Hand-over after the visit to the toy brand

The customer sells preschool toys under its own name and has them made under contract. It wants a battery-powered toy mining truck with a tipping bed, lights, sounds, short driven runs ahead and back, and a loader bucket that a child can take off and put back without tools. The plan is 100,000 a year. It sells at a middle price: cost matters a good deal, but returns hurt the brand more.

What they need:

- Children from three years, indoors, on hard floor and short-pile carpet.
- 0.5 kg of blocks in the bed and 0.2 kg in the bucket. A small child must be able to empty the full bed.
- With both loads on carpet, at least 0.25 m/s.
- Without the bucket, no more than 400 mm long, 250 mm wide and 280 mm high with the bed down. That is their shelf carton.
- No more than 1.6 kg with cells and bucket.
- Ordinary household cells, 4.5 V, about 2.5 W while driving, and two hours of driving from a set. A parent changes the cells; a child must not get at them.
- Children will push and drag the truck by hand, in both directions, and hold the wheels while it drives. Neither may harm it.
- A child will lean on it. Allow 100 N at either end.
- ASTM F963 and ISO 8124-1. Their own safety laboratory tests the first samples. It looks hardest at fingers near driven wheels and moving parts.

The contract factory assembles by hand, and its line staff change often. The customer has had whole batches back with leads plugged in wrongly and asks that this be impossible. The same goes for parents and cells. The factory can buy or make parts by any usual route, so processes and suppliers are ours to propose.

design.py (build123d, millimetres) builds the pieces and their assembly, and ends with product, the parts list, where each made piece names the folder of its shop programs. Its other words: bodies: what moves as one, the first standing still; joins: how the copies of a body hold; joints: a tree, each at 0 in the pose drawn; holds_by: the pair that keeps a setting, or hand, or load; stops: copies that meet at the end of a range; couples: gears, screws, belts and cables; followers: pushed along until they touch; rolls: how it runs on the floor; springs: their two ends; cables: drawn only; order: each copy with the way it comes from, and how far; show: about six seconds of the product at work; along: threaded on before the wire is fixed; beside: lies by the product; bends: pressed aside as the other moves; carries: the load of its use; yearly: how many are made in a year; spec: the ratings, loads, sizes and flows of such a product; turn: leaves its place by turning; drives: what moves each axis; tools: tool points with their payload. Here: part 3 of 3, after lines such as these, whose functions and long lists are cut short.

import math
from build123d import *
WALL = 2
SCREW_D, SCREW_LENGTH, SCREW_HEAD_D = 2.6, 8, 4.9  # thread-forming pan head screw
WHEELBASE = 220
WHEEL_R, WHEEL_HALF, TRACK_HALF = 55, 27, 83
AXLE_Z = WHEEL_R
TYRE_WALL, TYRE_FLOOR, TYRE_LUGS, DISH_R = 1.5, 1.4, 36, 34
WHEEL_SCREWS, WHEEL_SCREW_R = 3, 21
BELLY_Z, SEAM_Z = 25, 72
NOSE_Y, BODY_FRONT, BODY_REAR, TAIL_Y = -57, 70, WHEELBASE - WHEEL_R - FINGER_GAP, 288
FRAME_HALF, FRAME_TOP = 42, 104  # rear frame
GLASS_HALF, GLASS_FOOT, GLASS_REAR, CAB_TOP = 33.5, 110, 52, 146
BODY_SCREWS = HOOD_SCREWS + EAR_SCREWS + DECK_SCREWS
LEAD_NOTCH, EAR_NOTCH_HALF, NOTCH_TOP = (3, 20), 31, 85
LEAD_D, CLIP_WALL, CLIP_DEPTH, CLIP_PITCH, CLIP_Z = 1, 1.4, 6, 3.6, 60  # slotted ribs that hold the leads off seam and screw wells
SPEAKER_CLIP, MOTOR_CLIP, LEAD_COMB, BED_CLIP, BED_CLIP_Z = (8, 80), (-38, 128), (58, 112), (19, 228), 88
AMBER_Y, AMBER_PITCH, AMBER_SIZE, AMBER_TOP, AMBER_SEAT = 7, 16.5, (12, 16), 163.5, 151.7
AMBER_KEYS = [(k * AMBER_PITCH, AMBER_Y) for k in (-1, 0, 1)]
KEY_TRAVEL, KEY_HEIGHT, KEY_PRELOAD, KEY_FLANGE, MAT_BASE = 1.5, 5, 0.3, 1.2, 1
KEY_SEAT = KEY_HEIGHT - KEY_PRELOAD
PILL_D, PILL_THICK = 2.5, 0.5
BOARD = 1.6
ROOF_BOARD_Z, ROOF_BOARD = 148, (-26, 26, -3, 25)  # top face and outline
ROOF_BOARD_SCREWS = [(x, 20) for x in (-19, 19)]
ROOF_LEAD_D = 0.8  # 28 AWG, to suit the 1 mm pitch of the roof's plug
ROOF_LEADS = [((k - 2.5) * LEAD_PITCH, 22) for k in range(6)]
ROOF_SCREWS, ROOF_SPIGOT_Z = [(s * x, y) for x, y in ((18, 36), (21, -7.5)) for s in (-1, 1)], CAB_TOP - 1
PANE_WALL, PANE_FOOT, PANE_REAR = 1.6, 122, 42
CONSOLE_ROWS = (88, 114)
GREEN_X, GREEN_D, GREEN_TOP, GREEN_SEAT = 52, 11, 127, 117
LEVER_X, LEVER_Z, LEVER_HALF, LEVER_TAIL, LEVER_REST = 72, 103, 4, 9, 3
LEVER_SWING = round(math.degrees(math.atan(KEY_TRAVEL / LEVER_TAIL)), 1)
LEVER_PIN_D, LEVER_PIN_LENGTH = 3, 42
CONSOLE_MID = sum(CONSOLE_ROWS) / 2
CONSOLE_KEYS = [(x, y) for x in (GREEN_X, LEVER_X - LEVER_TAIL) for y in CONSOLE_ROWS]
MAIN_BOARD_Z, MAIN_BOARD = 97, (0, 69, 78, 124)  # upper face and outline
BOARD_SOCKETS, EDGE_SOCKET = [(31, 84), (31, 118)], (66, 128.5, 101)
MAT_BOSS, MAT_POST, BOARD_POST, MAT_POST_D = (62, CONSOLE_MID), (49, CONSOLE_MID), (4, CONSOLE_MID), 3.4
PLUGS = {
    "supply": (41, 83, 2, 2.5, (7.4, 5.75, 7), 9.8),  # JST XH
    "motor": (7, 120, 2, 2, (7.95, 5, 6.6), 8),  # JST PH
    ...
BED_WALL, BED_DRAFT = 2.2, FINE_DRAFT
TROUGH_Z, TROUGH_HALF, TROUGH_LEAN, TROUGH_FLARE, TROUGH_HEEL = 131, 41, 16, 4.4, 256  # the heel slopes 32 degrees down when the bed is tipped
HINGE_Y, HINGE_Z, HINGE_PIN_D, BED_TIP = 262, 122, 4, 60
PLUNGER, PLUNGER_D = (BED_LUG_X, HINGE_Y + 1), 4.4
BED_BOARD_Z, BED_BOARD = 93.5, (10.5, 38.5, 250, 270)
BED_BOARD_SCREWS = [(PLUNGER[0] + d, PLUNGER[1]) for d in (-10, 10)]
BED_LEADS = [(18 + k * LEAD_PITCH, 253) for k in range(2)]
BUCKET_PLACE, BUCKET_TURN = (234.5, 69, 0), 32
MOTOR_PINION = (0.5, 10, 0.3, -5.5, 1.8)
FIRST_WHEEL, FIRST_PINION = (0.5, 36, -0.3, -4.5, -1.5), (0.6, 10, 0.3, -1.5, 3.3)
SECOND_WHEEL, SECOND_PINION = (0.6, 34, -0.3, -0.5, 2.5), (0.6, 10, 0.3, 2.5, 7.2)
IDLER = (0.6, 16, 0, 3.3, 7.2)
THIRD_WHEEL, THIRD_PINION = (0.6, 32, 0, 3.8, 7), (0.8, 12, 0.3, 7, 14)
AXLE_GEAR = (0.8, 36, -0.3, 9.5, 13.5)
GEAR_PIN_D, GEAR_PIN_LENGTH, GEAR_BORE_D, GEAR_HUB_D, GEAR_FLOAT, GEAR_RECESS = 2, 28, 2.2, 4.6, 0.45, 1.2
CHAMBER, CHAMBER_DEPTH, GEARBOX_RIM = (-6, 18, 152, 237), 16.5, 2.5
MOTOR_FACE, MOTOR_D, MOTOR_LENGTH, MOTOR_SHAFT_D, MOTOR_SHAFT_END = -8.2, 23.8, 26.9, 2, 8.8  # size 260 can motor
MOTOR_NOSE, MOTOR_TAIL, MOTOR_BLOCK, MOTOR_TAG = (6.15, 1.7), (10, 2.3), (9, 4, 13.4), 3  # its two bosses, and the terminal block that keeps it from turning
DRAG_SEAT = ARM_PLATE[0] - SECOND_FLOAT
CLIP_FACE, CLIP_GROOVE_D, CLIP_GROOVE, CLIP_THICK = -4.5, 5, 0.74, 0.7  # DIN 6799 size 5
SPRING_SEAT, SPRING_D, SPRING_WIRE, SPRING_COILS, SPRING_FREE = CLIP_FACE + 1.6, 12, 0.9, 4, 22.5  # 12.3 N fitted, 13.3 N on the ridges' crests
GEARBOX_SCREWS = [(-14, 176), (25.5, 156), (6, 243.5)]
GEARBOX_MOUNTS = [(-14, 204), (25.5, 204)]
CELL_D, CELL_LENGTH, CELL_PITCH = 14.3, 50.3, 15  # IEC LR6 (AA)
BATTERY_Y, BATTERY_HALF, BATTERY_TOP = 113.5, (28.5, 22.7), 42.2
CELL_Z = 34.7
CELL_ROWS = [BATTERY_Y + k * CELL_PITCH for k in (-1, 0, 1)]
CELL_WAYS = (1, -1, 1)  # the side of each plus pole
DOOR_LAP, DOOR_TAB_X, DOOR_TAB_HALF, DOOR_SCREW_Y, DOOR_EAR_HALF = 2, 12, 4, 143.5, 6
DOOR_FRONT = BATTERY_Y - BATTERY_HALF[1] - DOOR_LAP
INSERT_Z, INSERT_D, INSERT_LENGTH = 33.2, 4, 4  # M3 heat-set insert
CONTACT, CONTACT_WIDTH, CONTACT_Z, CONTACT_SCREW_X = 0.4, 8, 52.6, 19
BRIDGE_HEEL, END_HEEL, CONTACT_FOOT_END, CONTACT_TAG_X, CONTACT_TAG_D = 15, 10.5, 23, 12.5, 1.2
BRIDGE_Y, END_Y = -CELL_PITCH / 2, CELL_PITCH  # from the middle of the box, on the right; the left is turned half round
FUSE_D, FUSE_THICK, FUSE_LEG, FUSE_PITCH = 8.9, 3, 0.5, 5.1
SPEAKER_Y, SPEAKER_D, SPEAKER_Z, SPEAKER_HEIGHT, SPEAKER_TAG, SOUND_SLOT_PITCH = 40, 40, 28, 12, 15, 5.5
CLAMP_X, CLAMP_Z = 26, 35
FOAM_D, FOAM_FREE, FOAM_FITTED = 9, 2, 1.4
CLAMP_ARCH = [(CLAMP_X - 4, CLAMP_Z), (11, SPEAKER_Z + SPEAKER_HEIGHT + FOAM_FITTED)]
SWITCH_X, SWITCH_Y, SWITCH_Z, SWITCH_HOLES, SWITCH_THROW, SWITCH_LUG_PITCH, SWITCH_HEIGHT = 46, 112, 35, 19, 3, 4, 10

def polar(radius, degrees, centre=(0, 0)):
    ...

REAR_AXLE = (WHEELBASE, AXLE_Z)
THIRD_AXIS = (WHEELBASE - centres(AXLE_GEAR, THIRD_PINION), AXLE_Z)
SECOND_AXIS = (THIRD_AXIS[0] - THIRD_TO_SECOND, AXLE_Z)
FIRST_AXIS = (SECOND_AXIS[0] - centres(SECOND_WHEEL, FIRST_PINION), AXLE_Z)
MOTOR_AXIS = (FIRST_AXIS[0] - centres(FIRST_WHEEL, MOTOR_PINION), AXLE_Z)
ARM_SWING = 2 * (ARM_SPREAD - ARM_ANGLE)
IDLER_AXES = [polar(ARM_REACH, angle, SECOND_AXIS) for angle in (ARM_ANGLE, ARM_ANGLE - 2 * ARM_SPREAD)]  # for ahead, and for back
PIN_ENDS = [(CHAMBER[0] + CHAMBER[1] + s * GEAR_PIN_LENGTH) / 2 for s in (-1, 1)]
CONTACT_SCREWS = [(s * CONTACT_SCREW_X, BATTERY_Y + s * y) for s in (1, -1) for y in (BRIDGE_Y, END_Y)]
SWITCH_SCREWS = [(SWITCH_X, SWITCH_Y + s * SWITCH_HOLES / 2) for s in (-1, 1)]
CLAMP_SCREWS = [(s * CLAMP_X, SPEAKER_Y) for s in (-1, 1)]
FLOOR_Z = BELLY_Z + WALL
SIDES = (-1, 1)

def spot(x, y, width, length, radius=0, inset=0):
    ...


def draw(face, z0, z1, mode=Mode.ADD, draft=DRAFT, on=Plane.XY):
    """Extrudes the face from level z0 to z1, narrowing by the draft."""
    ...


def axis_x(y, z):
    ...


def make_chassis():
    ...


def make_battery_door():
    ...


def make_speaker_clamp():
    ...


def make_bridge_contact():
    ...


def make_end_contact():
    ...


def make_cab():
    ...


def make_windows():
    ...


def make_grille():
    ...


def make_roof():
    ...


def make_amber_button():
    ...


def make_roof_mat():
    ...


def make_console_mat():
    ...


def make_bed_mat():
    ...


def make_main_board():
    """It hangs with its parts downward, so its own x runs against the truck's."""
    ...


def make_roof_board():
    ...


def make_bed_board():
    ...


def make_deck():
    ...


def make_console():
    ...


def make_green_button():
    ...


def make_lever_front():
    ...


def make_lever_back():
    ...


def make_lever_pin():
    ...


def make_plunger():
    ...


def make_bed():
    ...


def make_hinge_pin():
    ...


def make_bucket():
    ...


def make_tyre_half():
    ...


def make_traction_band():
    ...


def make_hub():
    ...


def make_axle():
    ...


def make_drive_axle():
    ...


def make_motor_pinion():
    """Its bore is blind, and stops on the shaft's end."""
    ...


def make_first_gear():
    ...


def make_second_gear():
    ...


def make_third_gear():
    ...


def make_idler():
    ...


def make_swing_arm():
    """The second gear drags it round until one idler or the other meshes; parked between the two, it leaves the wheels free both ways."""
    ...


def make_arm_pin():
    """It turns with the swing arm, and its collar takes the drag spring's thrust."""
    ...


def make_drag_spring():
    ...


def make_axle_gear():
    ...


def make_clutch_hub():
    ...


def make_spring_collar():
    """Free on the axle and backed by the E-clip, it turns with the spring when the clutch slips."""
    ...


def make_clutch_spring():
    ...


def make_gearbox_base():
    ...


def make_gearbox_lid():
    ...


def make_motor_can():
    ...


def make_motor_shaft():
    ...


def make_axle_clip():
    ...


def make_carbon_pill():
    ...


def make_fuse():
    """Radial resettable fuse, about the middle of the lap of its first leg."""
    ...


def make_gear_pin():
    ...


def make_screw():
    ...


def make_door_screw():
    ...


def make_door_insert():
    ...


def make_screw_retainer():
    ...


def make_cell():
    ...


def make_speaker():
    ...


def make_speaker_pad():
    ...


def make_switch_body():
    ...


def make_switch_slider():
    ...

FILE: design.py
def plug(use):
    """A top-entry socket with its keyed plug in it."""
    width, depth, height = PLUGS[use][4]
    with BuildPart(mode=Mode.PRIVATE) as pair:
        draw(spot(0, 0, width, depth), 0, height, draft=0)
        draw(spot(0, 0, width - 1.8, depth - 0.6), height, PLUGS[use][5], draft=0)
    return pair.part


def make_two_way_plug():
    return plug("motor")


def make_supply_plug():
    return plug("supply")


def make_speaker_plug():
    return plug("speaker")


def make_bed_plug():
    return plug("bed")


def make_six_way_plug():
    return plug("roof")


# ================================================================ places
def meshed(driver, at, turn, driven, there):
    """The turn at which the driven gear's gaps meet the driver's teeth."""
    way = math.degrees(math.atan2(there[1] - at[1], there[0] - at[0]))
    return (way + 180 + 180 / driven[1] - (turn - way) * driver[1] / driven[1]) % 360


def on_axis(axis, turn=0, x=0):
    return axis_x(*axis).location * Location((0, 0, x), (0, 0, turn))


def socket(use):
    return Location((*PLUGS[use][:2], PLUG_Z), (0, 180, 0))


def screws(places, z, down=True):
    return [Location((x, y, z), (0 if down else 180, 0, 0)) for x, y in places]


FIRST_TURN = meshed(MOTOR_PINION, MOTOR_AXIS, 0, FIRST_WHEEL, FIRST_AXIS)
SECOND_TURN = meshed(FIRST_PINION, FIRST_AXIS, FIRST_TURN, SECOND_WHEEL, SECOND_AXIS)
IDLER_TURNS = [meshed(SECOND_PINION, SECOND_AXIS, SECOND_TURN, IDLER, axis) for axis in IDLER_AXES]
THIRD_TURN = meshed(IDLER, IDLER_AXES[0], IDLER_TURNS[0], THIRD_WHEEL, THIRD_AXIS)
AXLE_TURN = meshed(THIRD_PINION, THIRD_AXIS, THIRD_TURN, AXLE_GEAR, REAR_AXLE)
WHEELS = [Location((side * TRACK_HALF, y, AXLE_Z), (0, side * 90, 0)) for y in (0, WHEELBASE) for side in SIDES]
LEVERS = [Location((LEVER_X, y, LEVER_Z), (90, 0, 0)) for y in CONSOLE_ROWS]
FLIP = Location((0, 0, 0), (180, 0, 0))
PLUG_Z = MAIN_BOARD_Z - BOARD
PANE_Z = CAB_TOP - WALL - PANE_WALL
KEYS = [(*at, z) for places, z in ((AMBER_KEYS, ROOF_BOARD_Z), (CONSOLE_KEYS, MAIN_BOARD_Z), ([PLUNGER], BED_BOARD_Z)) for at in places]
FUSE_AT = (CONTACT_TAG_X - 1, BATTERY_Y + END_Y, CONTACT_Z + CONTACT + FUSE_LEG / 2)

if __name__ == "__main__":
    screw, tyre_half, traction_band, hub, idler = make_screw(), make_tyre_half(), make_traction_band(), make_hub(), make_idler()
    amber_button, green_button, lever_front, lever_back = make_amber_button(), make_green_button(), make_lever_front(), make_lever_back()
    gear_pin, cell, bridge_contact, end_contact, carbon_pill = make_gear_pin(), make_cell(), make_bridge_contact(), make_end_contact(), make_carbon_pill()
    assembly = Compound(children=[
        Location() * make_chassis(),  # Chassis-1
        Location() * make_deck(),  # Deck-1
        Location() * make_cab(),  # Cab-1
        Location() * make_roof(),  # Roof-1
        Location() * make_windows(),  # Windows-1
        Location() * make_grille(),  # Grille-1
        Location() * make_console(),  # Console-1
        Location() * make_bed(),  # Bed-1
        on_axis((HINGE_Y, HINGE_Z)) * make_hinge_pin(),  # Hinge pin-1
        Location(BUCKET_PLACE, (0, 0, BUCKET_TURN)) * make_bucket(),  # Bucket-1
        *[Location((x, y, 0)) * amber_button for x, y in AMBER_KEYS],  # Amber button
        *[Location((GREEN_X, y, 0)) * green_button for y in CONSOLE_ROWS],  # Green button
        *[place * lever_front for place in LEVERS],  # Lever front
        *[place * lever_back for place in LEVERS],  # Lever back
        Location((LEVER_X, CONSOLE_MID + LEVER_PIN_LENGTH / 2, LEVER_Z), (90, 0, 0)) * make_lever_pin(),  # Lever pin-1
        Location((*PLUNGER, 0)) * make_plunger(),  # Plunger-1
        on_axis((0, AXLE_Z)) * make_axle(),  # Axle-1
        on_axis(REAR_AXLE) * make_drive_axle(),  # Drive axle-1
        *[place * hub for place in WHEELS],  # Hub
        *[place * turn * tyre_half for turn in (Location(), FLIP) for place in WHEELS],  # Tyre half
        *[place * traction_band for place in WHEELS],  # Traction band
        *[place * seat * screw for place in WHEELS for seat in screws([polar(WHEEL_SCREW_R, 360 * k / WHEEL_SCREWS) for k in range(WHEEL_SCREWS)], -TYRE_FLOOR, False)],  # Wheel screw
        Location() * make_gearbox_base(),  # Gearbox base-1
        Location() * make_gearbox_lid(),  # Gearbox lid-1
        on_axis(MOTOR_AXIS, x=MOTOR_FACE) * make_motor_can(),  # Motor can-1
        on_axis(MOTOR_AXIS, x=MOTOR_FACE) * make_motor_shaft(),  # Motor shaft-1
        on_axis(MOTOR_AXIS) * make_motor_pinion(),  # Motor pinion-1
        on_axis(FIRST_AXIS, FIRST_TURN) * make_first_gear(),  # First gear-1
        on_axis(SECOND_AXIS, SECOND_TURN) * make_second_gear(),  # Second gear-1
        on_axis(SECOND_AXIS, -ARM_SWING / 2) * make_swing_arm(),  # Swing arm-1
        on_axis(SECOND_AXIS) * make_arm_pin(),  # Arm pin-1
        on_axis(SECOND_AXIS, x=DRAG_SEAT) * make_drag_spring(),  # Drag spring-1
        *[on_axis(axis, turn) * idler for axis, turn in zip(IDLER_AXES, IDLER_TURNS)],  # Idler
        on_axis(THIRD_AXIS, THIRD_TURN) * make_third_gear(),  # Third gear-1
        on_axis(REAR_AXLE, AXLE_TURN) * make_axle_gear(),  # Axle gear-1
        on_axis(REAR_AXLE, AXLE_TURN) * make_clutch_hub(),  # Clutch hub-1
        on_axis(REAR_AXLE, x=SPRING_SEAT) * make_clutch_spring(),  # Clutch spring-1
        on_axis(REAR_AXLE) * make_spring_collar(),  # Spring collar-1
        on_axis(REAR_AXLE, -90, CLIP_FACE - CLIP_THICK) * make_axle_clip(),  # Axle clip-1
        *[on_axis(axis, x=PIN_ENDS[0]) * gear_pin for axis in (FIRST_AXIS, THIRD_AXIS)],  # Gear pin
        *[seat * screw for seat in screws(GEARBOX_SCREWS, AXLE_Z + GEARBOX_RIM) + screws(GEARBOX_MOUNTS, AXLE_Z)],  # Gearbox screw
        Location() * make_battery_door(),  # Battery door-1
        Location((0, DOOR_SCREW_Y, BELLY_Z), (180, 0, 0)) * make_door_screw(),  # Door screw-1
        Location((0, DOOR_SCREW_Y, FLOOR_Z + 0.2)) * make_screw_retainer(),  # Screw retainer-1
        Location((0, DOOR_SCREW_Y, INSERT_Z)) * make_door_insert(),  # Door insert-1
        *[Location((-way * CELL_LENGTH / 2, y, CELL_Z), (0, way * 90, 0)) * cell for y, way in zip(CELL_ROWS, CELL_WAYS)],  # Cell
        *[Location((0, BATTERY_Y + s * BRIDGE_Y, 0), (0, 0, 90 - 90 * s)) * bridge_contact for s in (1, -1)],  # Bridge contact
        *[Location((0, BATTERY_Y + s * END_Y, 0), (0, 0, 90 - 90 * s)) * end_contact for s in (1, -1)],  # End contact
        *[seat * screw for seat in screws(CONTACT_SCREWS, CONTACT_Z + CONTACT)],  # Contact screw
        Location(FUSE_AT) * make_fuse(),  # Fuse-1
        Location((0, SPEAKER_Y, SPEAKER_Z)) * make_speaker(),  # Speaker-1
        Location() * make_speaker_clamp(),  # Speaker clamp-1
        Location((0, SPEAKER_Y, CLAMP_ARCH[1][1])) * make_speaker_pad(),  # Speaker pad-1
        *[seat * screw for seat in screws(CLAMP_SCREWS, CLAMP_Z + WALL)],  # Clamp screw
        Location((SWITCH_X, SWITCH_Y, SWITCH_Z)) * make_switch_body(),  # Switch body-1
        Location((SWITCH_X, SWITCH_Y - SWITCH_THROW / 2, SWITCH_Z)) * make_switch_slider(),  # Switch slider-1
        *[seat * screw for seat in screws(SWITCH_SCREWS, SWITCH_Z + 0.5)],  # Switch screw
        Location((0, 0, MAIN_BOARD_Z), (0, 180, 0)) * make_main_board(),  # Main board-1
        Location((0, 0, MAIN_BOARD_Z)) * make_console_mat(),  # Console key mat-1
        socket("supply") * make_supply_plug(),  # Supply plug-1
        socket("motor") * make_two_way_plug(),  # Two-way plug-1
        socket("speaker") * make_speaker_plug(),  # Speaker plug-1
        socket("bed") * make_bed_plug(),  # Bed plug-1
        socket("roof") * make_six_way_plug(),  # Six-way plug-1
        Location((0, 0, ROOF_BOARD_Z - BOARD)) * make_roof_board(),  # Roof board-1
        Location((0, 0, ROOF_BOARD_Z)) * make_roof_mat(),  # Roof key mat-1
        Location((0, 0, BED_BOARD_Z - BOARD)) * make_bed_board(),  # Bed board-1
        Location((0, 0, BED_BOARD_Z)) * make_bed_mat(),  # Bed key mat-1
        *[Location(at) * carbon_pill for at in KEYS],  # Carbon pill
        *[seat * screw for seat in screws(BOARD_SOCKETS + [MAT_BOSS], PLUG_Z, False) + screws(ROOF_BOARD_SCREWS, ROOF_BOARD_Z - BOARD, False) + screws(BED_BOARD_SCREWS, BED_BOARD_Z - BOARD, False)],  # Board screw
        screws([EDGE_SOCKET[:2]], EDGE_SOCKET[2], False)[0] * screw,  # Console screw-1
        *[seat * screw for seat in screws(ROOF_SCREWS, PANE_Z, False)],  # Roof screw
        *[Location((x, y, z - WALL), (180, 0, 0)) * screw for x, y, z in BODY_SCREWS],  # Body screw
    ])


# ================================================================ the product
YELLOW, BLACK, WHITE = "#f5cc1c plastic", "#1e1f22 plastic", "#ece9e0 plastic"
MADE = {
    "Chassis": ("ABS", YELLOW), "Deck": ("ABS", YELLOW), "Cab": ("ABS", YELLOW), "Battery door": ("ABS", YELLOW),
    "Bed": ("PP", YELLOW), "Bucket": ("PP", YELLOW), "Hub": ("ABS", YELLOW), "Plunger": ("ABS", YELLOW),
    "Roof": ("ABS", BLACK), "Windows": ("ABS", BLACK), "Grille": ("ABS", BLACK), "Console": ("ABS", BLACK),
    "Amber button": ("PC", "#c98410 plastic"), "Green button": ("ABS", "#4f7040 plastic"),
    "Lever front": ("ABS", "#d8322c plastic"), "Lever back": ("ABS", "#d8322c plastic"),
    "Tyre half": ("PP", BLACK), "Traction band": ("TPE", "black rubber"),
    "Axle": ("cold-drawn steel C45", "zinc steel"),  # a lean on one corner puts 250 MPa on it
    **{name: ("cold-heading steel C10C", "zinc steel") for name in ("Drive axle", "Hinge pin", "Lever pin", "Arm pin")},
    "Gearbox base": ("ABS", BLACK), "Gearbox lid": ("ABS", BLACK), "Speaker clamp": ("ABS", BLACK),
    "Motor pinion": ("acetal (POM)", WHITE), "First gear": ("PA6", WHITE), "Second gear": ("acetal (POM)", WHITE), "Idler": ("PA6", WHITE),
    "Third gear": ("acetal (POM)", WHITE), "Axle gear": ("PA6", WHITE), "Swing arm": ("acetal (POM)", WHITE),
    "Clutch hub": ("acetal (POM)", WHITE), "Spring collar": ("acetal (POM)", WHITE), "Clutch spring": ("spring steel", "steel"),
    "Drag spring": ("spring steel", "steel"),
    "Bridge contact": ("phosphor bronze", "nickel"), "End contact": ("phosphor bronze", "nickel"),
    "Roof key mat": ("silicone", "light grey rubber"), "Console key mat": ("silicone", "light grey rubber"), "Bed key mat": ("silicone", "light grey rubber"),
    "Main board": ("FR4", "green"), "Roof board": ("FR4", "green"), "Bed board": ("FR4", "green"),
}
# The contacts' fingers are drawn a little into the cells, and are formed further still.
SPRUNG = {name: {"flexible": True} for name in ("Bridge contact", "End contact")}
SCREW_USES = ("Wheel", "Gearbox", "Contact", "Clamp", "Switch", "Board", "Console", "Roof", "Body")
MOTOR = "size 260 brushed DC motor 4.5 V, 1.5 mN m at 6500 rpm, stall 6.9 mN m at 2 A, with knurled shaft and 100 nF suppression capacitor"
SWITCH = "slide switch SPDT 30 V 3 A with mounting ears"
BOUGHT = {
    **{f"{use} screw": {"bought": f"TAPPING {SCREW_D}x{SCREW_LENGTH}"} for use in SCREW_USES},
    "Door screw": {"bought": "ISO7045 M3x8"},
    "Door insert": {"bought": f"INSERT M3x{INSERT_LENGTH}"},
    "Screw retainer": {"bought": "captive screw retaining washer for M3, nylon", "material": "PA6", "finish": WHITE, "grams": 0.02},
    "Gear pin": {"bought": f"ISO2338 {GEAR_PIN_D}x{GEAR_PIN_LENGTH}"},
    "Axle clip": {"bought": f"DIN6799 {CLIP_GROOVE_D}"},
    "Cell": {"bought": "CELL AA"},
    "Fuse": {"bought": "resettable PTC fuse MF-R110, 30 V 1.1 A, radial", "material": "PA6", "finish": "#d9a520 plastic", "grams": 0.4},
    "Carbon pill": {"bought": f"conductive carbon pill {PILL_D} x {PILL_THICK}, 100 ohm at most", "material": "silicone", "finish": "black rubber", "grams": 0.003},
    "Motor can": {"bought": MOTOR, "material": "steel", "finish": "zinc steel", "grams": 27},
    "Motor shaft": {"bought": MOTOR, "material": "steel", "finish": "steel", "grams": 0.9},
    "Speaker": {"bought": "speaker 40 mm 8 ohm 0.5 W", "material": "steel", "finish": "zinc steel", "grams": 14},
    "Speaker pad": {"bought": f"self-adhesive foam pad {FOAM_D} x {FOAM_FREE}", "material": "foam", "finish": "black rubber", "grams": 0.02},
    "Switch body": {"bought": SWITCH, "material": "steel", "finish": "zinc steel", "grams": 1.5},
    "Switch slider": {"bought": SWITCH, "material": "PA6", "finish": BLACK, "grams": 0.3},
    "Supply plug": {"bought": "JST XH 2-way socket B2B-XH-A with plug XHP-2, 3 A", "material": "PA6", "finish": WHITE, "grams": 0.5},
    "Speaker plug": {"bought": "JST ZH 2-way socket B2B-ZR-SM4-TF with plug ZHR-2, 1 A", "material": "PA6", "finish": WHITE, "grams": 0.2},
    "Bed plug": {"bought": "JST GH 2-way socket BM02B-GHS-TBT with plug GHR-02V-S, 1 A", "material": "PA6", "finish": WHITE, "grams": 0.2},
    "Two-way plug": {"bought": "JST PH 2-way socket B2B-PH-SM4-TB with plug PHR-2, 2 A", "material": "PA6", "finish": WHITE, "grams": 0.4},
    "Six-way plug": {"bought": "JST SH 6-way socket BM06B-SRSS-TB with plug SHR-06V-S, 1 A", "material": "PA6", "finish": WHITE, "grams": 0.2},
}
SOCKETS = ["Supply plug-1", "Two-way plug-1", "Speaker plug-1", "Bed plug-1", "Six-way plug-1"]
MAT_PILLS = {"Roof key mat-1": (1, 3), "Console key mat-1": (4, 7), "Bed key mat-1": (8, 8)}
UP, DOWN, LEFT, RIGHT, AHEAD, BACK = [0, 0, 1], [0, 0, -1], [-1, 0, 0], [1, 0, 0], [0, -1, 0], [0, 1, 0]


def copies(piece, first, last):
    return [f"{piece}-{k}" for k in range(first, last + 1)]


def wheel(k):
    return [f"Hub-{k}", f"Tyre half-{k}", f"Tyre half-{k + 4}", f"Traction band-{k}", *copies("Wheel screw", 3 * k - 2, 3 * k)]


def put(names, way=None, travel=0):
    return {"put": [names] if isinstance(names, str) else names, **({"from": way, "travel": travel} if way else {})}


def hinge(name, axis, on="frame", **more):
    return {"name": name, "type": "hinge", "on": on, "moves": name, "at": [0, *axis], "axis": RIGHT, **more}


def key(name, x, y, z):
    return {"name": name, "type": "slide", "on": "frame", "moves": name, "at": [x, y, z], "axis": DOWN, "range": [0, KEY_TRAVEL]}


def mesh(follows, drive, driven, driver, between):
    return {"follows": follows, "drive": drive, "ratio": -driver[1] / driven[1], "between": between}


def wire(colour, *stations, d=LEAD_D):
    """A lead through stations (point, direction), of 26 AWG unless d is given."""
    return {"d": d, "finish": f"{colour} plastic", "through": [["frame", list(point), way] for point, way in stations]}


def pin(use, k):
    """Where lead k leaves that plug of the main board."""
    x, y, ways, pitch, _, height = PLUGS[use]
    return x + (k - (ways - 1) / 2) * pitch, y, PLUG_Z - height


def clipped(place, k, slot=0):
    """Where lead k of a pair lies in a clip, or in that slot of the comb."""
    return place[0], place[1] + slot * CLIP_PITCH, CLIP_Z - CLIP_DEPTH + (k + 0.7) * (LEAD_D + 0.2)

def harness():
    """The chassis' leads meet in the comb, and have slack beyond it: they are plugged in while the deck lies on its back beside the chassis."""
    lug = lambda k: (SWITCH_X, SWITCH_Y + k * SWITCH_LUG_PITCH, SWITCH_Z + SWITCH_HEIGHT)
    comb = lambda k, slot: [((LEAD_COMB[0] - 8, *clipped(LEAD_COMB, k, slot)[1:]), RIGHT), (clipped(LEAD_COMB, k, slot), RIGHT)]
    row = lambda slot: LEAD_COMB[1] + slot * CLIP_PITCH
    loop = lambda k, slot, z: [((72 - 1.4 * k, row(slot), (z + CLIP_Z) / 2 - 2), UP), ((LEAD_COMB[0], row(slot), z - 1.4 * k), LEFT)]
    fuse = (FUSE_AT[0] - FUSE_PITCH, *FUSE_AT[1:])
    minus = (-CONTACT_TAG_X, BATTERY_Y - END_Y, CONTACT_Z + CONTACT)
    bight = ((8, 106, LEFT), (0, 98, AHEAD), (8, 90, RIGHT), (32, 90, RIGHT))
    supply = lambda k: [*comb(k, -1), *loop(k, -1, 72), *[((x, y, 72 - 1.4 * k), way) for x, y, way in bight]]
    leads = [
        wire("red", (fuse, [0, -1, 0.5]), ((18, 121, 58), RIGHT), ((40, 119, 54), [1, -0.5, -0.3]), (lug(1), DOWN)),
        wire("red", (lug(0), UP), *supply(1), (pin("supply", 1), UP)),
        wire("black", (minus, UP), ((0, 100, 61), RIGHT), ((32, 106, 58), [1, 0.2, -0.3]), *supply(0), (pin("supply", 0), UP)),
    ]
    for k, side in enumerate(SIDES):
        step = k * (LEAD_D + 0.4)
        terminal = (MOTOR_FACE - MOTOR_LENGTH + 0.3 + MOTOR_BLOCK[1] / 2, MOTOR_AXIS[0] + side * MOTOR_TAG, AXLE_Z + MOTOR_BLOCK[2] + 2.5)
        speaker = (3 * side, SPEAKER_Y + SPEAKER_TAG, SPEAKER_Z + 6)
        bed = (*BED_CLIP, BED_CLIP_Z + CLIP_DEPTH - (k + 0.7) * (LEAD_D + 0.2))
        leads += [
            wire(
                ("black", "red")[k], (terminal, UP), ((-36, 146, 77 + step), [-0.2, -1, -0.2]), ((MOTOR_CLIP[0], MOTOR_CLIP[1] + 7, clipped(MOTOR_CLIP, k)[2] + 2), [0, -1, -0.6]),
                (clipped(MOTOR_CLIP, k), AHEAD), ((-26, 114, 60 + step), [1, 0, 0.2]), ((28, 115, 60 + step), RIGHT), *comb(k, 1), *loop(k, 1, 74),
                ((18, 116, 74 - step), [-1, 0.1, 0]), (pin("motor", k), UP),
            ),
            wire(
                "white", (speaker, UP), ((6 + side, 64, 51 + step), [0.3, 1, 0.6]), (clipped(SPEAKER_CLIP, k), BACK), ((12, 102, 63 + step), [0.6, 1, 0.1]),
                ((30, 111, 63 + step), [1, 0.1, -0.2]), *comb(k, 0), *loop(k, 0, 77), ((4, 108 - step, 77 - step), [-1, 0.2, 0]), ((2, 121 + step, 78), [1, 0.6, 0]),
                (pin("speaker", k), UP),
            ),
            wire(
                "yellow", (pin("bed", k), DOWN), ((36 + step, 134, 80), [-0.4, 1, 0]), ((22 + step, 200, 88), [-0.1, 1, 0.1]), (bed, BACK),
                ((BED_LEADS[k][0], 246, 85 - step), [0, 1, -0.2]), ((*BED_LEADS[k], BED_BOARD_Z - BOARD), UP),
            ),
        ]
    for k, (x, y) in enumerate(ROOF_LEADS):
        fan = x * 0.6
        slack = (
            ((4 + fan, 92 + fan, 81), [-1, 0.5, 0]), ((-30, 104 - fan, 84), LEFT), ((-40 + fan, 96, 80), [0, -1, -0.4]), ((-30, 88 + fan, 77), RIGHT),
            ((2, 87 + fan, 77), [1, -0.3, 0]),
        )
        cab = ((sum(LEAD_NOTCH) / 2 + x, BODY_FRONT, 77), AHEAD), ((x + 6, 10, 78), AHEAD), ((x + 2, -12, 98), UP), ((x, 14, 120), [0, 1, 1])
        leads.append(wire("grey", (pin("roof", k), DOWN), *slack, *cab, ((x, y, ROOF_BOARD_Z - BOARD), UP), d=ROOF_LEAD_D))
    return leads


def mat_steps(mat):
    """The pills lie in the mould before the silicone does."""
    return {"group": mat, "steps": [put(mat), put(copies("Carbon pill", *MAT_PILLS[mat]), DOWN, 10)]}


def rolled_in(shaft, gear, at, neighbour, there):
    """A shaft comes down behind its place, is moved into mesh, and rolls about the pitch point into its seats."""
    pitch_point = [(a * neighbour[1] + b * gear[1]) / (gear[1] + neighbour[1]) for a, b in zip(at, there)]
    return {**put(f"@{shaft}"), "turn": {"at": [0, *pitch_point], "axis": RIGHT, "angle": 12}, "path": [[0, 2.2, 0.4], [0, 0, 40]]}


def wheel_steps(k):
    inward = RIGHT if k % 2 else LEFT
    hub, outer, inner, band, *fasteners = wheel(k)
    return {"group": f"wheel {k}", "steps": [put(hub), put(outer, inward, 60), put(band, inward, 40), put(inner, inward, 40), put(fasteners, inward, 35)]}


product = {
    "name": "Motorised toy dump truck with loader bucket",
    "yearly": 100000,
    "pieces": {
        **{
            name: {"folder": name.lower().replace(" ", "_"), "material": material, "finish": finish, **SPRUNG.get(name, {})}
            for name, (material, finish) in MADE.items()
        },
        **BOUGHT,
    },
    "bodies": {
        "frame": ["Chassis-1"],
        "front axle": ["Axle-1", *wheel(1), *wheel(2)],
        # The axle gear turns with the axle only until the clutch slips
        "rear axle": ["Drive axle-1", *wheel(3), *wheel(4), "Clutch hub-1", "Axle gear-1", "Clutch spring-1", "Spring collar-1", "Axle clip-1"],
        "third gear": ["Third gear-1"], "second gear": ["Second gear-1"], "first gear": ["First gear-1"],
        "swing arm": ["Swing arm-1", "Arm pin-1", "Drag spring-1"], "idler": ["Idler-1"], "reverse idler": ["Idler-2"],
        "rotor": ["Motor shaft-1", "Motor pinion-1"],
        "bed": ["Bed-1"], "plunger": ["Plunger-1"],
        "drive lever": ["Lever front-1", "Lever back-1"], "reverse lever": ["Lever front-2", "Lever back-2"],
        **{f"roof button {k}": [f"Amber button-{k}"] for k in (1, 2, 3)},
        **{f"console button {k}": [f"Green button-{k}"] for k in (1, 2)},
        "power switch": ["Switch slider-1"],
    },
    "joins": [
        # Axles, hinge pin, lever pin, arm pin and motor shaft hold by knurls, which aren't drawn
        *[[f"Hub-{k}", "Drive axle-1" if k > 2 else "Axle-1", "press"] for k in (1, 2, 3, 4)],
        *[[f"Traction band-{k}", f"Tyre half-{k}", "press"] for k in (1, 2, 3, 4)],
        ["Clutch hub-1", "Drive axle-1", "press"], ["Axle clip-1", "Drive axle-1", "snap"], ["Swing arm-1", "Arm pin-1", "press"],
        ["Motor pinion-1", "Motor shaft-1", "press"],
        ["Hinge pin-1", "Deck-1", "press"], ["Lever pin-1", "Console-1", "press"],
        # The levers' halves are welded ultrasonically; the ridge that melts isn't drawn
        *[[f"Lever front-{k}", f"Lever back-{k}", "weld"] for k in (1, 2)],
        ["Door insert-1", "Chassis-1", "press"], ["Screw retainer-1", "Door screw-1", "press"], ["Speaker pad-1", "Speaker clamp-1", "glue"],
        ["Roof key mat-1", "Roof-1", "press"], ["Console key mat-1", "Console-1", "press"], ["Bed key mat-1", "Deck-1", "press"],
        # Only the socket is soldered; the plug that pulls out of it is drawn as part of it
        *[[name, "Main board-1", "solder"] for name in SOCKETS],
        ["Fuse-1", "End contact-1", "solder"],
        *[[mat, pill, "overmould"] for mat, ends in MAT_PILLS.items() for pill in copies("Carbon pill", *ends)],
    ],
    "joints": [
        hinge("rear axle", REAR_AXLE), hinge("front axle", (0, AXLE_Z)),
        hinge("third gear", THIRD_AXIS), hinge("swing arm", SECOND_AXIS, range=[0, ARM_SWING]),
        hinge("idler", IDLER_AXES[0], "swing arm"), hinge("reverse idler", IDLER_AXES[1], "swing arm"),
        hinge("second gear", SECOND_AXIS), hinge("first gear", FIRST_AXIS), hinge("rotor", MOTOR_AXIS),
        {**hinge("bed", (HINGE_Y, HINGE_Z), range=[0, BED_TIP], holds_by="hand"), "axis": LEFT},
        key("plunger", *PLUNGER, FRAME_TOP),
        *[
            {
                "name": name, "type": "hinge", "on": "frame", "moves": name, "at": [LEVER_X, y, LEVER_Z], "axis": AHEAD, "range": [0, LEVER_SWING],
                "holds_by": "hand",
            }
            for name, y in zip(("drive lever", "reverse lever"), CONSOLE_ROWS)
        ],
        *[key(f"roof button {k}", x, y, AMBER_SEAT) for k, (x, y) in enumerate(AMBER_KEYS, 1)],
        *[key(f"console button {k}", GREEN_X, y, GREEN_SEAT) for k, y in enumerate(CONSOLE_ROWS, 1)],
        {
            "name": "power switch", "type": "slide", "on": "frame", "moves": "power switch", "at": [SWITCH_X, SWITCH_Y, SWITCH_Z], "axis": BACK,
            "range": [0, SWITCH_THROW],
        },
    ],
    "stops": [
        {"joint": "bed", "at": 0, "between": ["Bed-1", "Deck-1"]}, {"joint": "bed", "at": BED_TIP, "between": ["Bed-1", "Deck-1"]},
        {"joint": "swing arm", "at": 0, "between": ["Swing arm-1", "Gearbox base-1"]},
        {"joint": "swing arm", "at": ARM_SWING, "between": ["Swing arm-1", "Gearbox lid-1"]},
        *[
            {"joint": name, "at": at, "between": [f"Lever front-{k}", "Console-1"]}
            for k, name in enumerate(("drive lever", "reverse lever"), 1) for at in (0, LEVER_SWING)
        ],
    ],
    "couples": [
        mesh("third gear", "rear axle", THIRD_PINION, AXLE_GEAR, ["Third gear-1", "Axle gear-1"]),
        mesh("idler", "third gear", IDLER, THIRD_WHEEL, ["Idler-1", "Third gear-1"]),
        mesh("second gear", "idler", SECOND_PINION, IDLER, ["Second gear-1", "Idler-1"]),
        mesh("reverse idler", "second gear", IDLER, SECOND_PINION, ["Idler-2", "Second gear-1"]),
        mesh("first gear", "second gear", FIRST_PINION, SECOND_WHEEL, ["First gear-1", "Second gear-1"]),
        mesh("rotor", "first gear", MOTOR_PINION, FIRST_WHEEL, ["Motor pinion-1", "First gear-1"]),
    ],
    "springs": [{"copy": "Bed key mat-1", "from": ["frame", [*PLUNGER, BED_BOARD_Z]], "to": ["plunger", [*PLUNGER, BED_BOARD_Z + KEY_SEAT]]}],
    "followers": [
        {"joint": "plunger", "between": ["Plunger-1", "Bed-1"], "toward": -1},
        {"joint": "swing arm", "between": ["Swing arm-1", "Gearbox base-1"], "toward": -1},
    ],
    "bends": [
        *[["Roof key mat-1", name] for name in copies("Amber button", 1, 3)],
        *[["Console key mat-1", name] for piece in ("Green button", "Lever front", "Lever back") for name in copies(piece, 1, 2)],
        ["Bed key mat-1", "Plunger-1"],
    ],
    # 1.5 mN m at 6500 rpm through 117.5 to 1 at 65 per cent. The clutch limits the peak; on half-used cells the motor would stall at 0.27 N m.
    "drives": [{"joint": "rear axle", "by": ["Motor can-1", "Motor shaft-1"], "rated": 0.11, "peak": 0.2, "speed": 330}],
    "rolls": {"along": AHEAD, "wheels": [[("front axle", "rear axle")[k > 2], f"Traction band-{k}"] for k in (1, 2, 3, 4)], "driven_by": "rear axle"},
    "tools": [{"on": "Bed-1", "at": [0, 190, TROUGH_Z + BED_WALL], "payload_kg": 0.5}],
    "carries": [{"on": ["Bed-1"], "newtons": 5}],
    # Clipped on its stubs the bucket is a hinge from 10 degrees down to 30 up, with a detent at each end; taken off, it has no joint
    "beside": ["Bucket-1"],
    # One rail: 4.5 V from three AA cells, through a 1.1 A resettable fuse on the plus contact, the slide switch and a reverse-polarity transistor.
    # It carries 0.55 A running, and 0.85 A with the clutch slipping.
    # Below 2.4 V the controller starts nothing, so that a reversed cell isn't charged; a run already under way still ends by parking the swing arm.
    # Motor: a bridge of four 4 A transistors, red and black pair. Speaker: voice chip U2 and Q3, white pair. Bed contact: controller input, yellow pair.
    # Roof lamps: Q4, lit while U2 plays; they and the three roof contacts share six grey leads. Levers and console buttons: contacts on the main board.
    # The front lever starts a run ahead and the rear lever a run back; the bed is tipped by hand, and its contact starts the tipping sound.
    # There is no brake, encoder or stop button; the slide switch cuts everything.
    # A run ends after five seconds with a counter-pulse of 1.4 motor turns (0.4 to 2.4 will do), which parks the swing arm between its meshes.
    # The controller's program and the voice chip's recordings aren't written
    "cables": harness(),
    "order": [
        put("Chassis-1"),
        put("Door insert-1", UP, 80),
        # Contacts, switch, speaker, motor and the small boards come with their leads and plugs on.
        {"group": "plus contact", "steps": [put("End contact-1"), put("Fuse-1", UP, 10)]}, put("@plus contact", UP, 80),
        put([*copies("Bridge contact", 1, 2), "End contact-2"], UP, 80), put(copies("Contact screw", 1, 4), UP, 70),
        put(["Switch body-1", "Switch slider-1"], UP, 90), put(copies("Switch screw", 1, 2), UP, 80),
        {"group": "speaker clamp", "steps": [put("Speaker clamp-1"), put("Speaker pad-1", DOWN, 15)]},
        put("Speaker-1", UP, 80), put("@speaker clamp", UP, 80), put(copies("Clamp screw", 1, 2), UP, 80),
        {
            "group": "rear axle",
            "steps": [
                put("Drive axle-1"), put("Clutch hub-1", LEFT, 120), put("Axle gear-1", LEFT, 120), put("Clutch spring-1", LEFT, 120),
                put("Spring collar-1", LEFT, 110), put("Axle clip-1", UP, 15),
            ],
        },
        {
            "group": "swing gear",
            "steps": [
                put("Swing arm-1"), put(copies("Idler", 1, 2), LEFT, 15), put("Drag spring-1", LEFT, 15), put("Second gear-1", LEFT, 20),
                put("Arm pin-1", LEFT, 35),
            ],
        },
        *[{"group": gear, "steps": [put(f"{gear}-1"), put(f"Gear pin-{k}", LEFT, 35)]} for k, gear in enumerate(("First gear", "Third gear"), 1)],
        {"group": "motor", "steps": [put(["Motor can-1", "Motor shaft-1"]), put("Motor pinion-1", RIGHT, 20)]},
        # Each shaft is greased and laid in its open seats by itself; its teeth roll into those of its neighbour.
        {
            "group": "gearbox",
            "steps": [
                put("Gearbox base-1"), put("@motor", UP, 40),
                rolled_in("First gear", FIRST_WHEEL, FIRST_AXIS, MOTOR_PINION, MOTOR_AXIS),
                rolled_in("swing gear", SECOND_WHEEL, SECOND_AXIS, FIRST_PINION, FIRST_AXIS),
                rolled_in("Third gear", THIRD_WHEEL, THIRD_AXIS, IDLER, IDLER_AXES[0]),
                rolled_in("rear axle", AXLE_GEAR, REAR_AXLE, THIRD_PINION, THIRD_AXIS),
                put("Gearbox lid-1", UP, 40), put(copies("Gearbox screw", 1, 3), UP, 30),
            ],
        },
        put("@gearbox", UP, 80), put(copies("Gearbox screw", 4, 5), UP, 60),
        put("Axle-1", RIGHT, 200),
        put("Grille-1", UP, 60),
        *[mat_steps(mat) for mat in MAT_PILLS],
        {
            "group": "roof",
            "steps": [
                put("Roof-1"), put(copies("Amber button", 1, 3), DOWN, 25), put("@Roof key mat-1", DOWN, 15), put("Roof board-1", DOWN, 15),
                put(copies("Board screw", 4, 5), DOWN, 15),
            ],
        },
        {"group": "cab", "steps": [put("Cab-1"), put("@roof", UP, 30), put("Windows-1", DOWN, 80), put(copies("Roof screw", 1, 4), DOWN, 85)]},
        put("@cab", UP, 40), put(copies("Body screw", 1, 4), DOWN, 90),
        *[{"group": f"lever {k}", "steps": [put(f"Lever back-{k}"), put(f"Lever front-{k}", AHEAD, 15)]} for k in (1, 2)],
        {
            "group": "console",
            "steps": [
                put("Console-1"), *[put(f"@lever {k}", [1, 0, 0.8], 35) for k in (1, 2)], put("Lever pin-1", AHEAD, 55),
                put(copies("Green button", 1, 2), DOWN, 50),
            ],
        },
        {"group": "main board", "steps": [put("Main board-1"), put(SOCKETS, DOWN, 15)]},
        {"group": "deck", "steps": [
            put("Deck-1"), put("@console", UP, 60), put("Console screw-1", DOWN, 50),
            put("@Console key mat-1", DOWN, 50), put("@main board", DOWN, 50), put(copies("Board screw", 1, 3), DOWN, 50),
            put("Plunger-1", DOWN, 60), put("@Bed key mat-1", DOWN, 50), put("Bed board-1", DOWN, 50), put(copies("Board screw", 6, 7), DOWN, 50)]},
        put("@deck", UP, 120), put(copies("Body screw", 5, 10), DOWN, 90),
        *[wheel_steps(k) for k in (1, 2, 3, 4)],
        *[put(f"@wheel {k}", LEFT if k % 2 else RIGHT, 60) for k in (1, 2, 3, 4)],
        put("Bed-1", UP, 60), put("Hinge pin-1", LEFT, 130),
        put(copies("Cell", 1, 3), DOWN, 25),
        # Screw and retainer are put on the door beforehand, and come in with it
        put("Screw retainer-1", DOWN, 10),
        {**put("Battery door-1", [0, 1, -0.4], 30), "turn": {"at": [0, DOOR_FRONT, FLOOR_Z], "axis": LEFT, "angle": 15}},
        put("Door screw-1", DOWN, 15),
        put("Bucket-1", UP, 20),
    ],
    "show": [
        {"move": {"power switch": SWITCH_THROW}, "seconds": 0.2},
        {"move": {"roof button 2": KEY_TRAVEL}, "seconds": 0.2}, {"move": {"roof button 2": 0}, "light": True, "seconds": 0.2},
        {"move": {"drive lever": LEVER_SWING}, "seconds": 0.2},
        {"move": {"rear axle": 360, "drive lever": 0}, "seconds": 1.3, "steady": True},
        {"move": {"bed": BED_TIP}, "seconds": 1.3},
        {"move": {"bed": 0}, "seconds": 1.1},
        {"move": {"reverse lever": LEVER_SWING}, "seconds": 0.2},
        {"move": {"rear axle": 0, "reverse lever": 0}, "seconds": 1.3, "steady": True},
    ],
    "spec": {"grams": 1260, "volts": 4.5, "watts": 2.5, "run_hours": 2, "use": "toy", "loads": [{"joint": "rear axle", "newton_metres": 0.2}]},
}
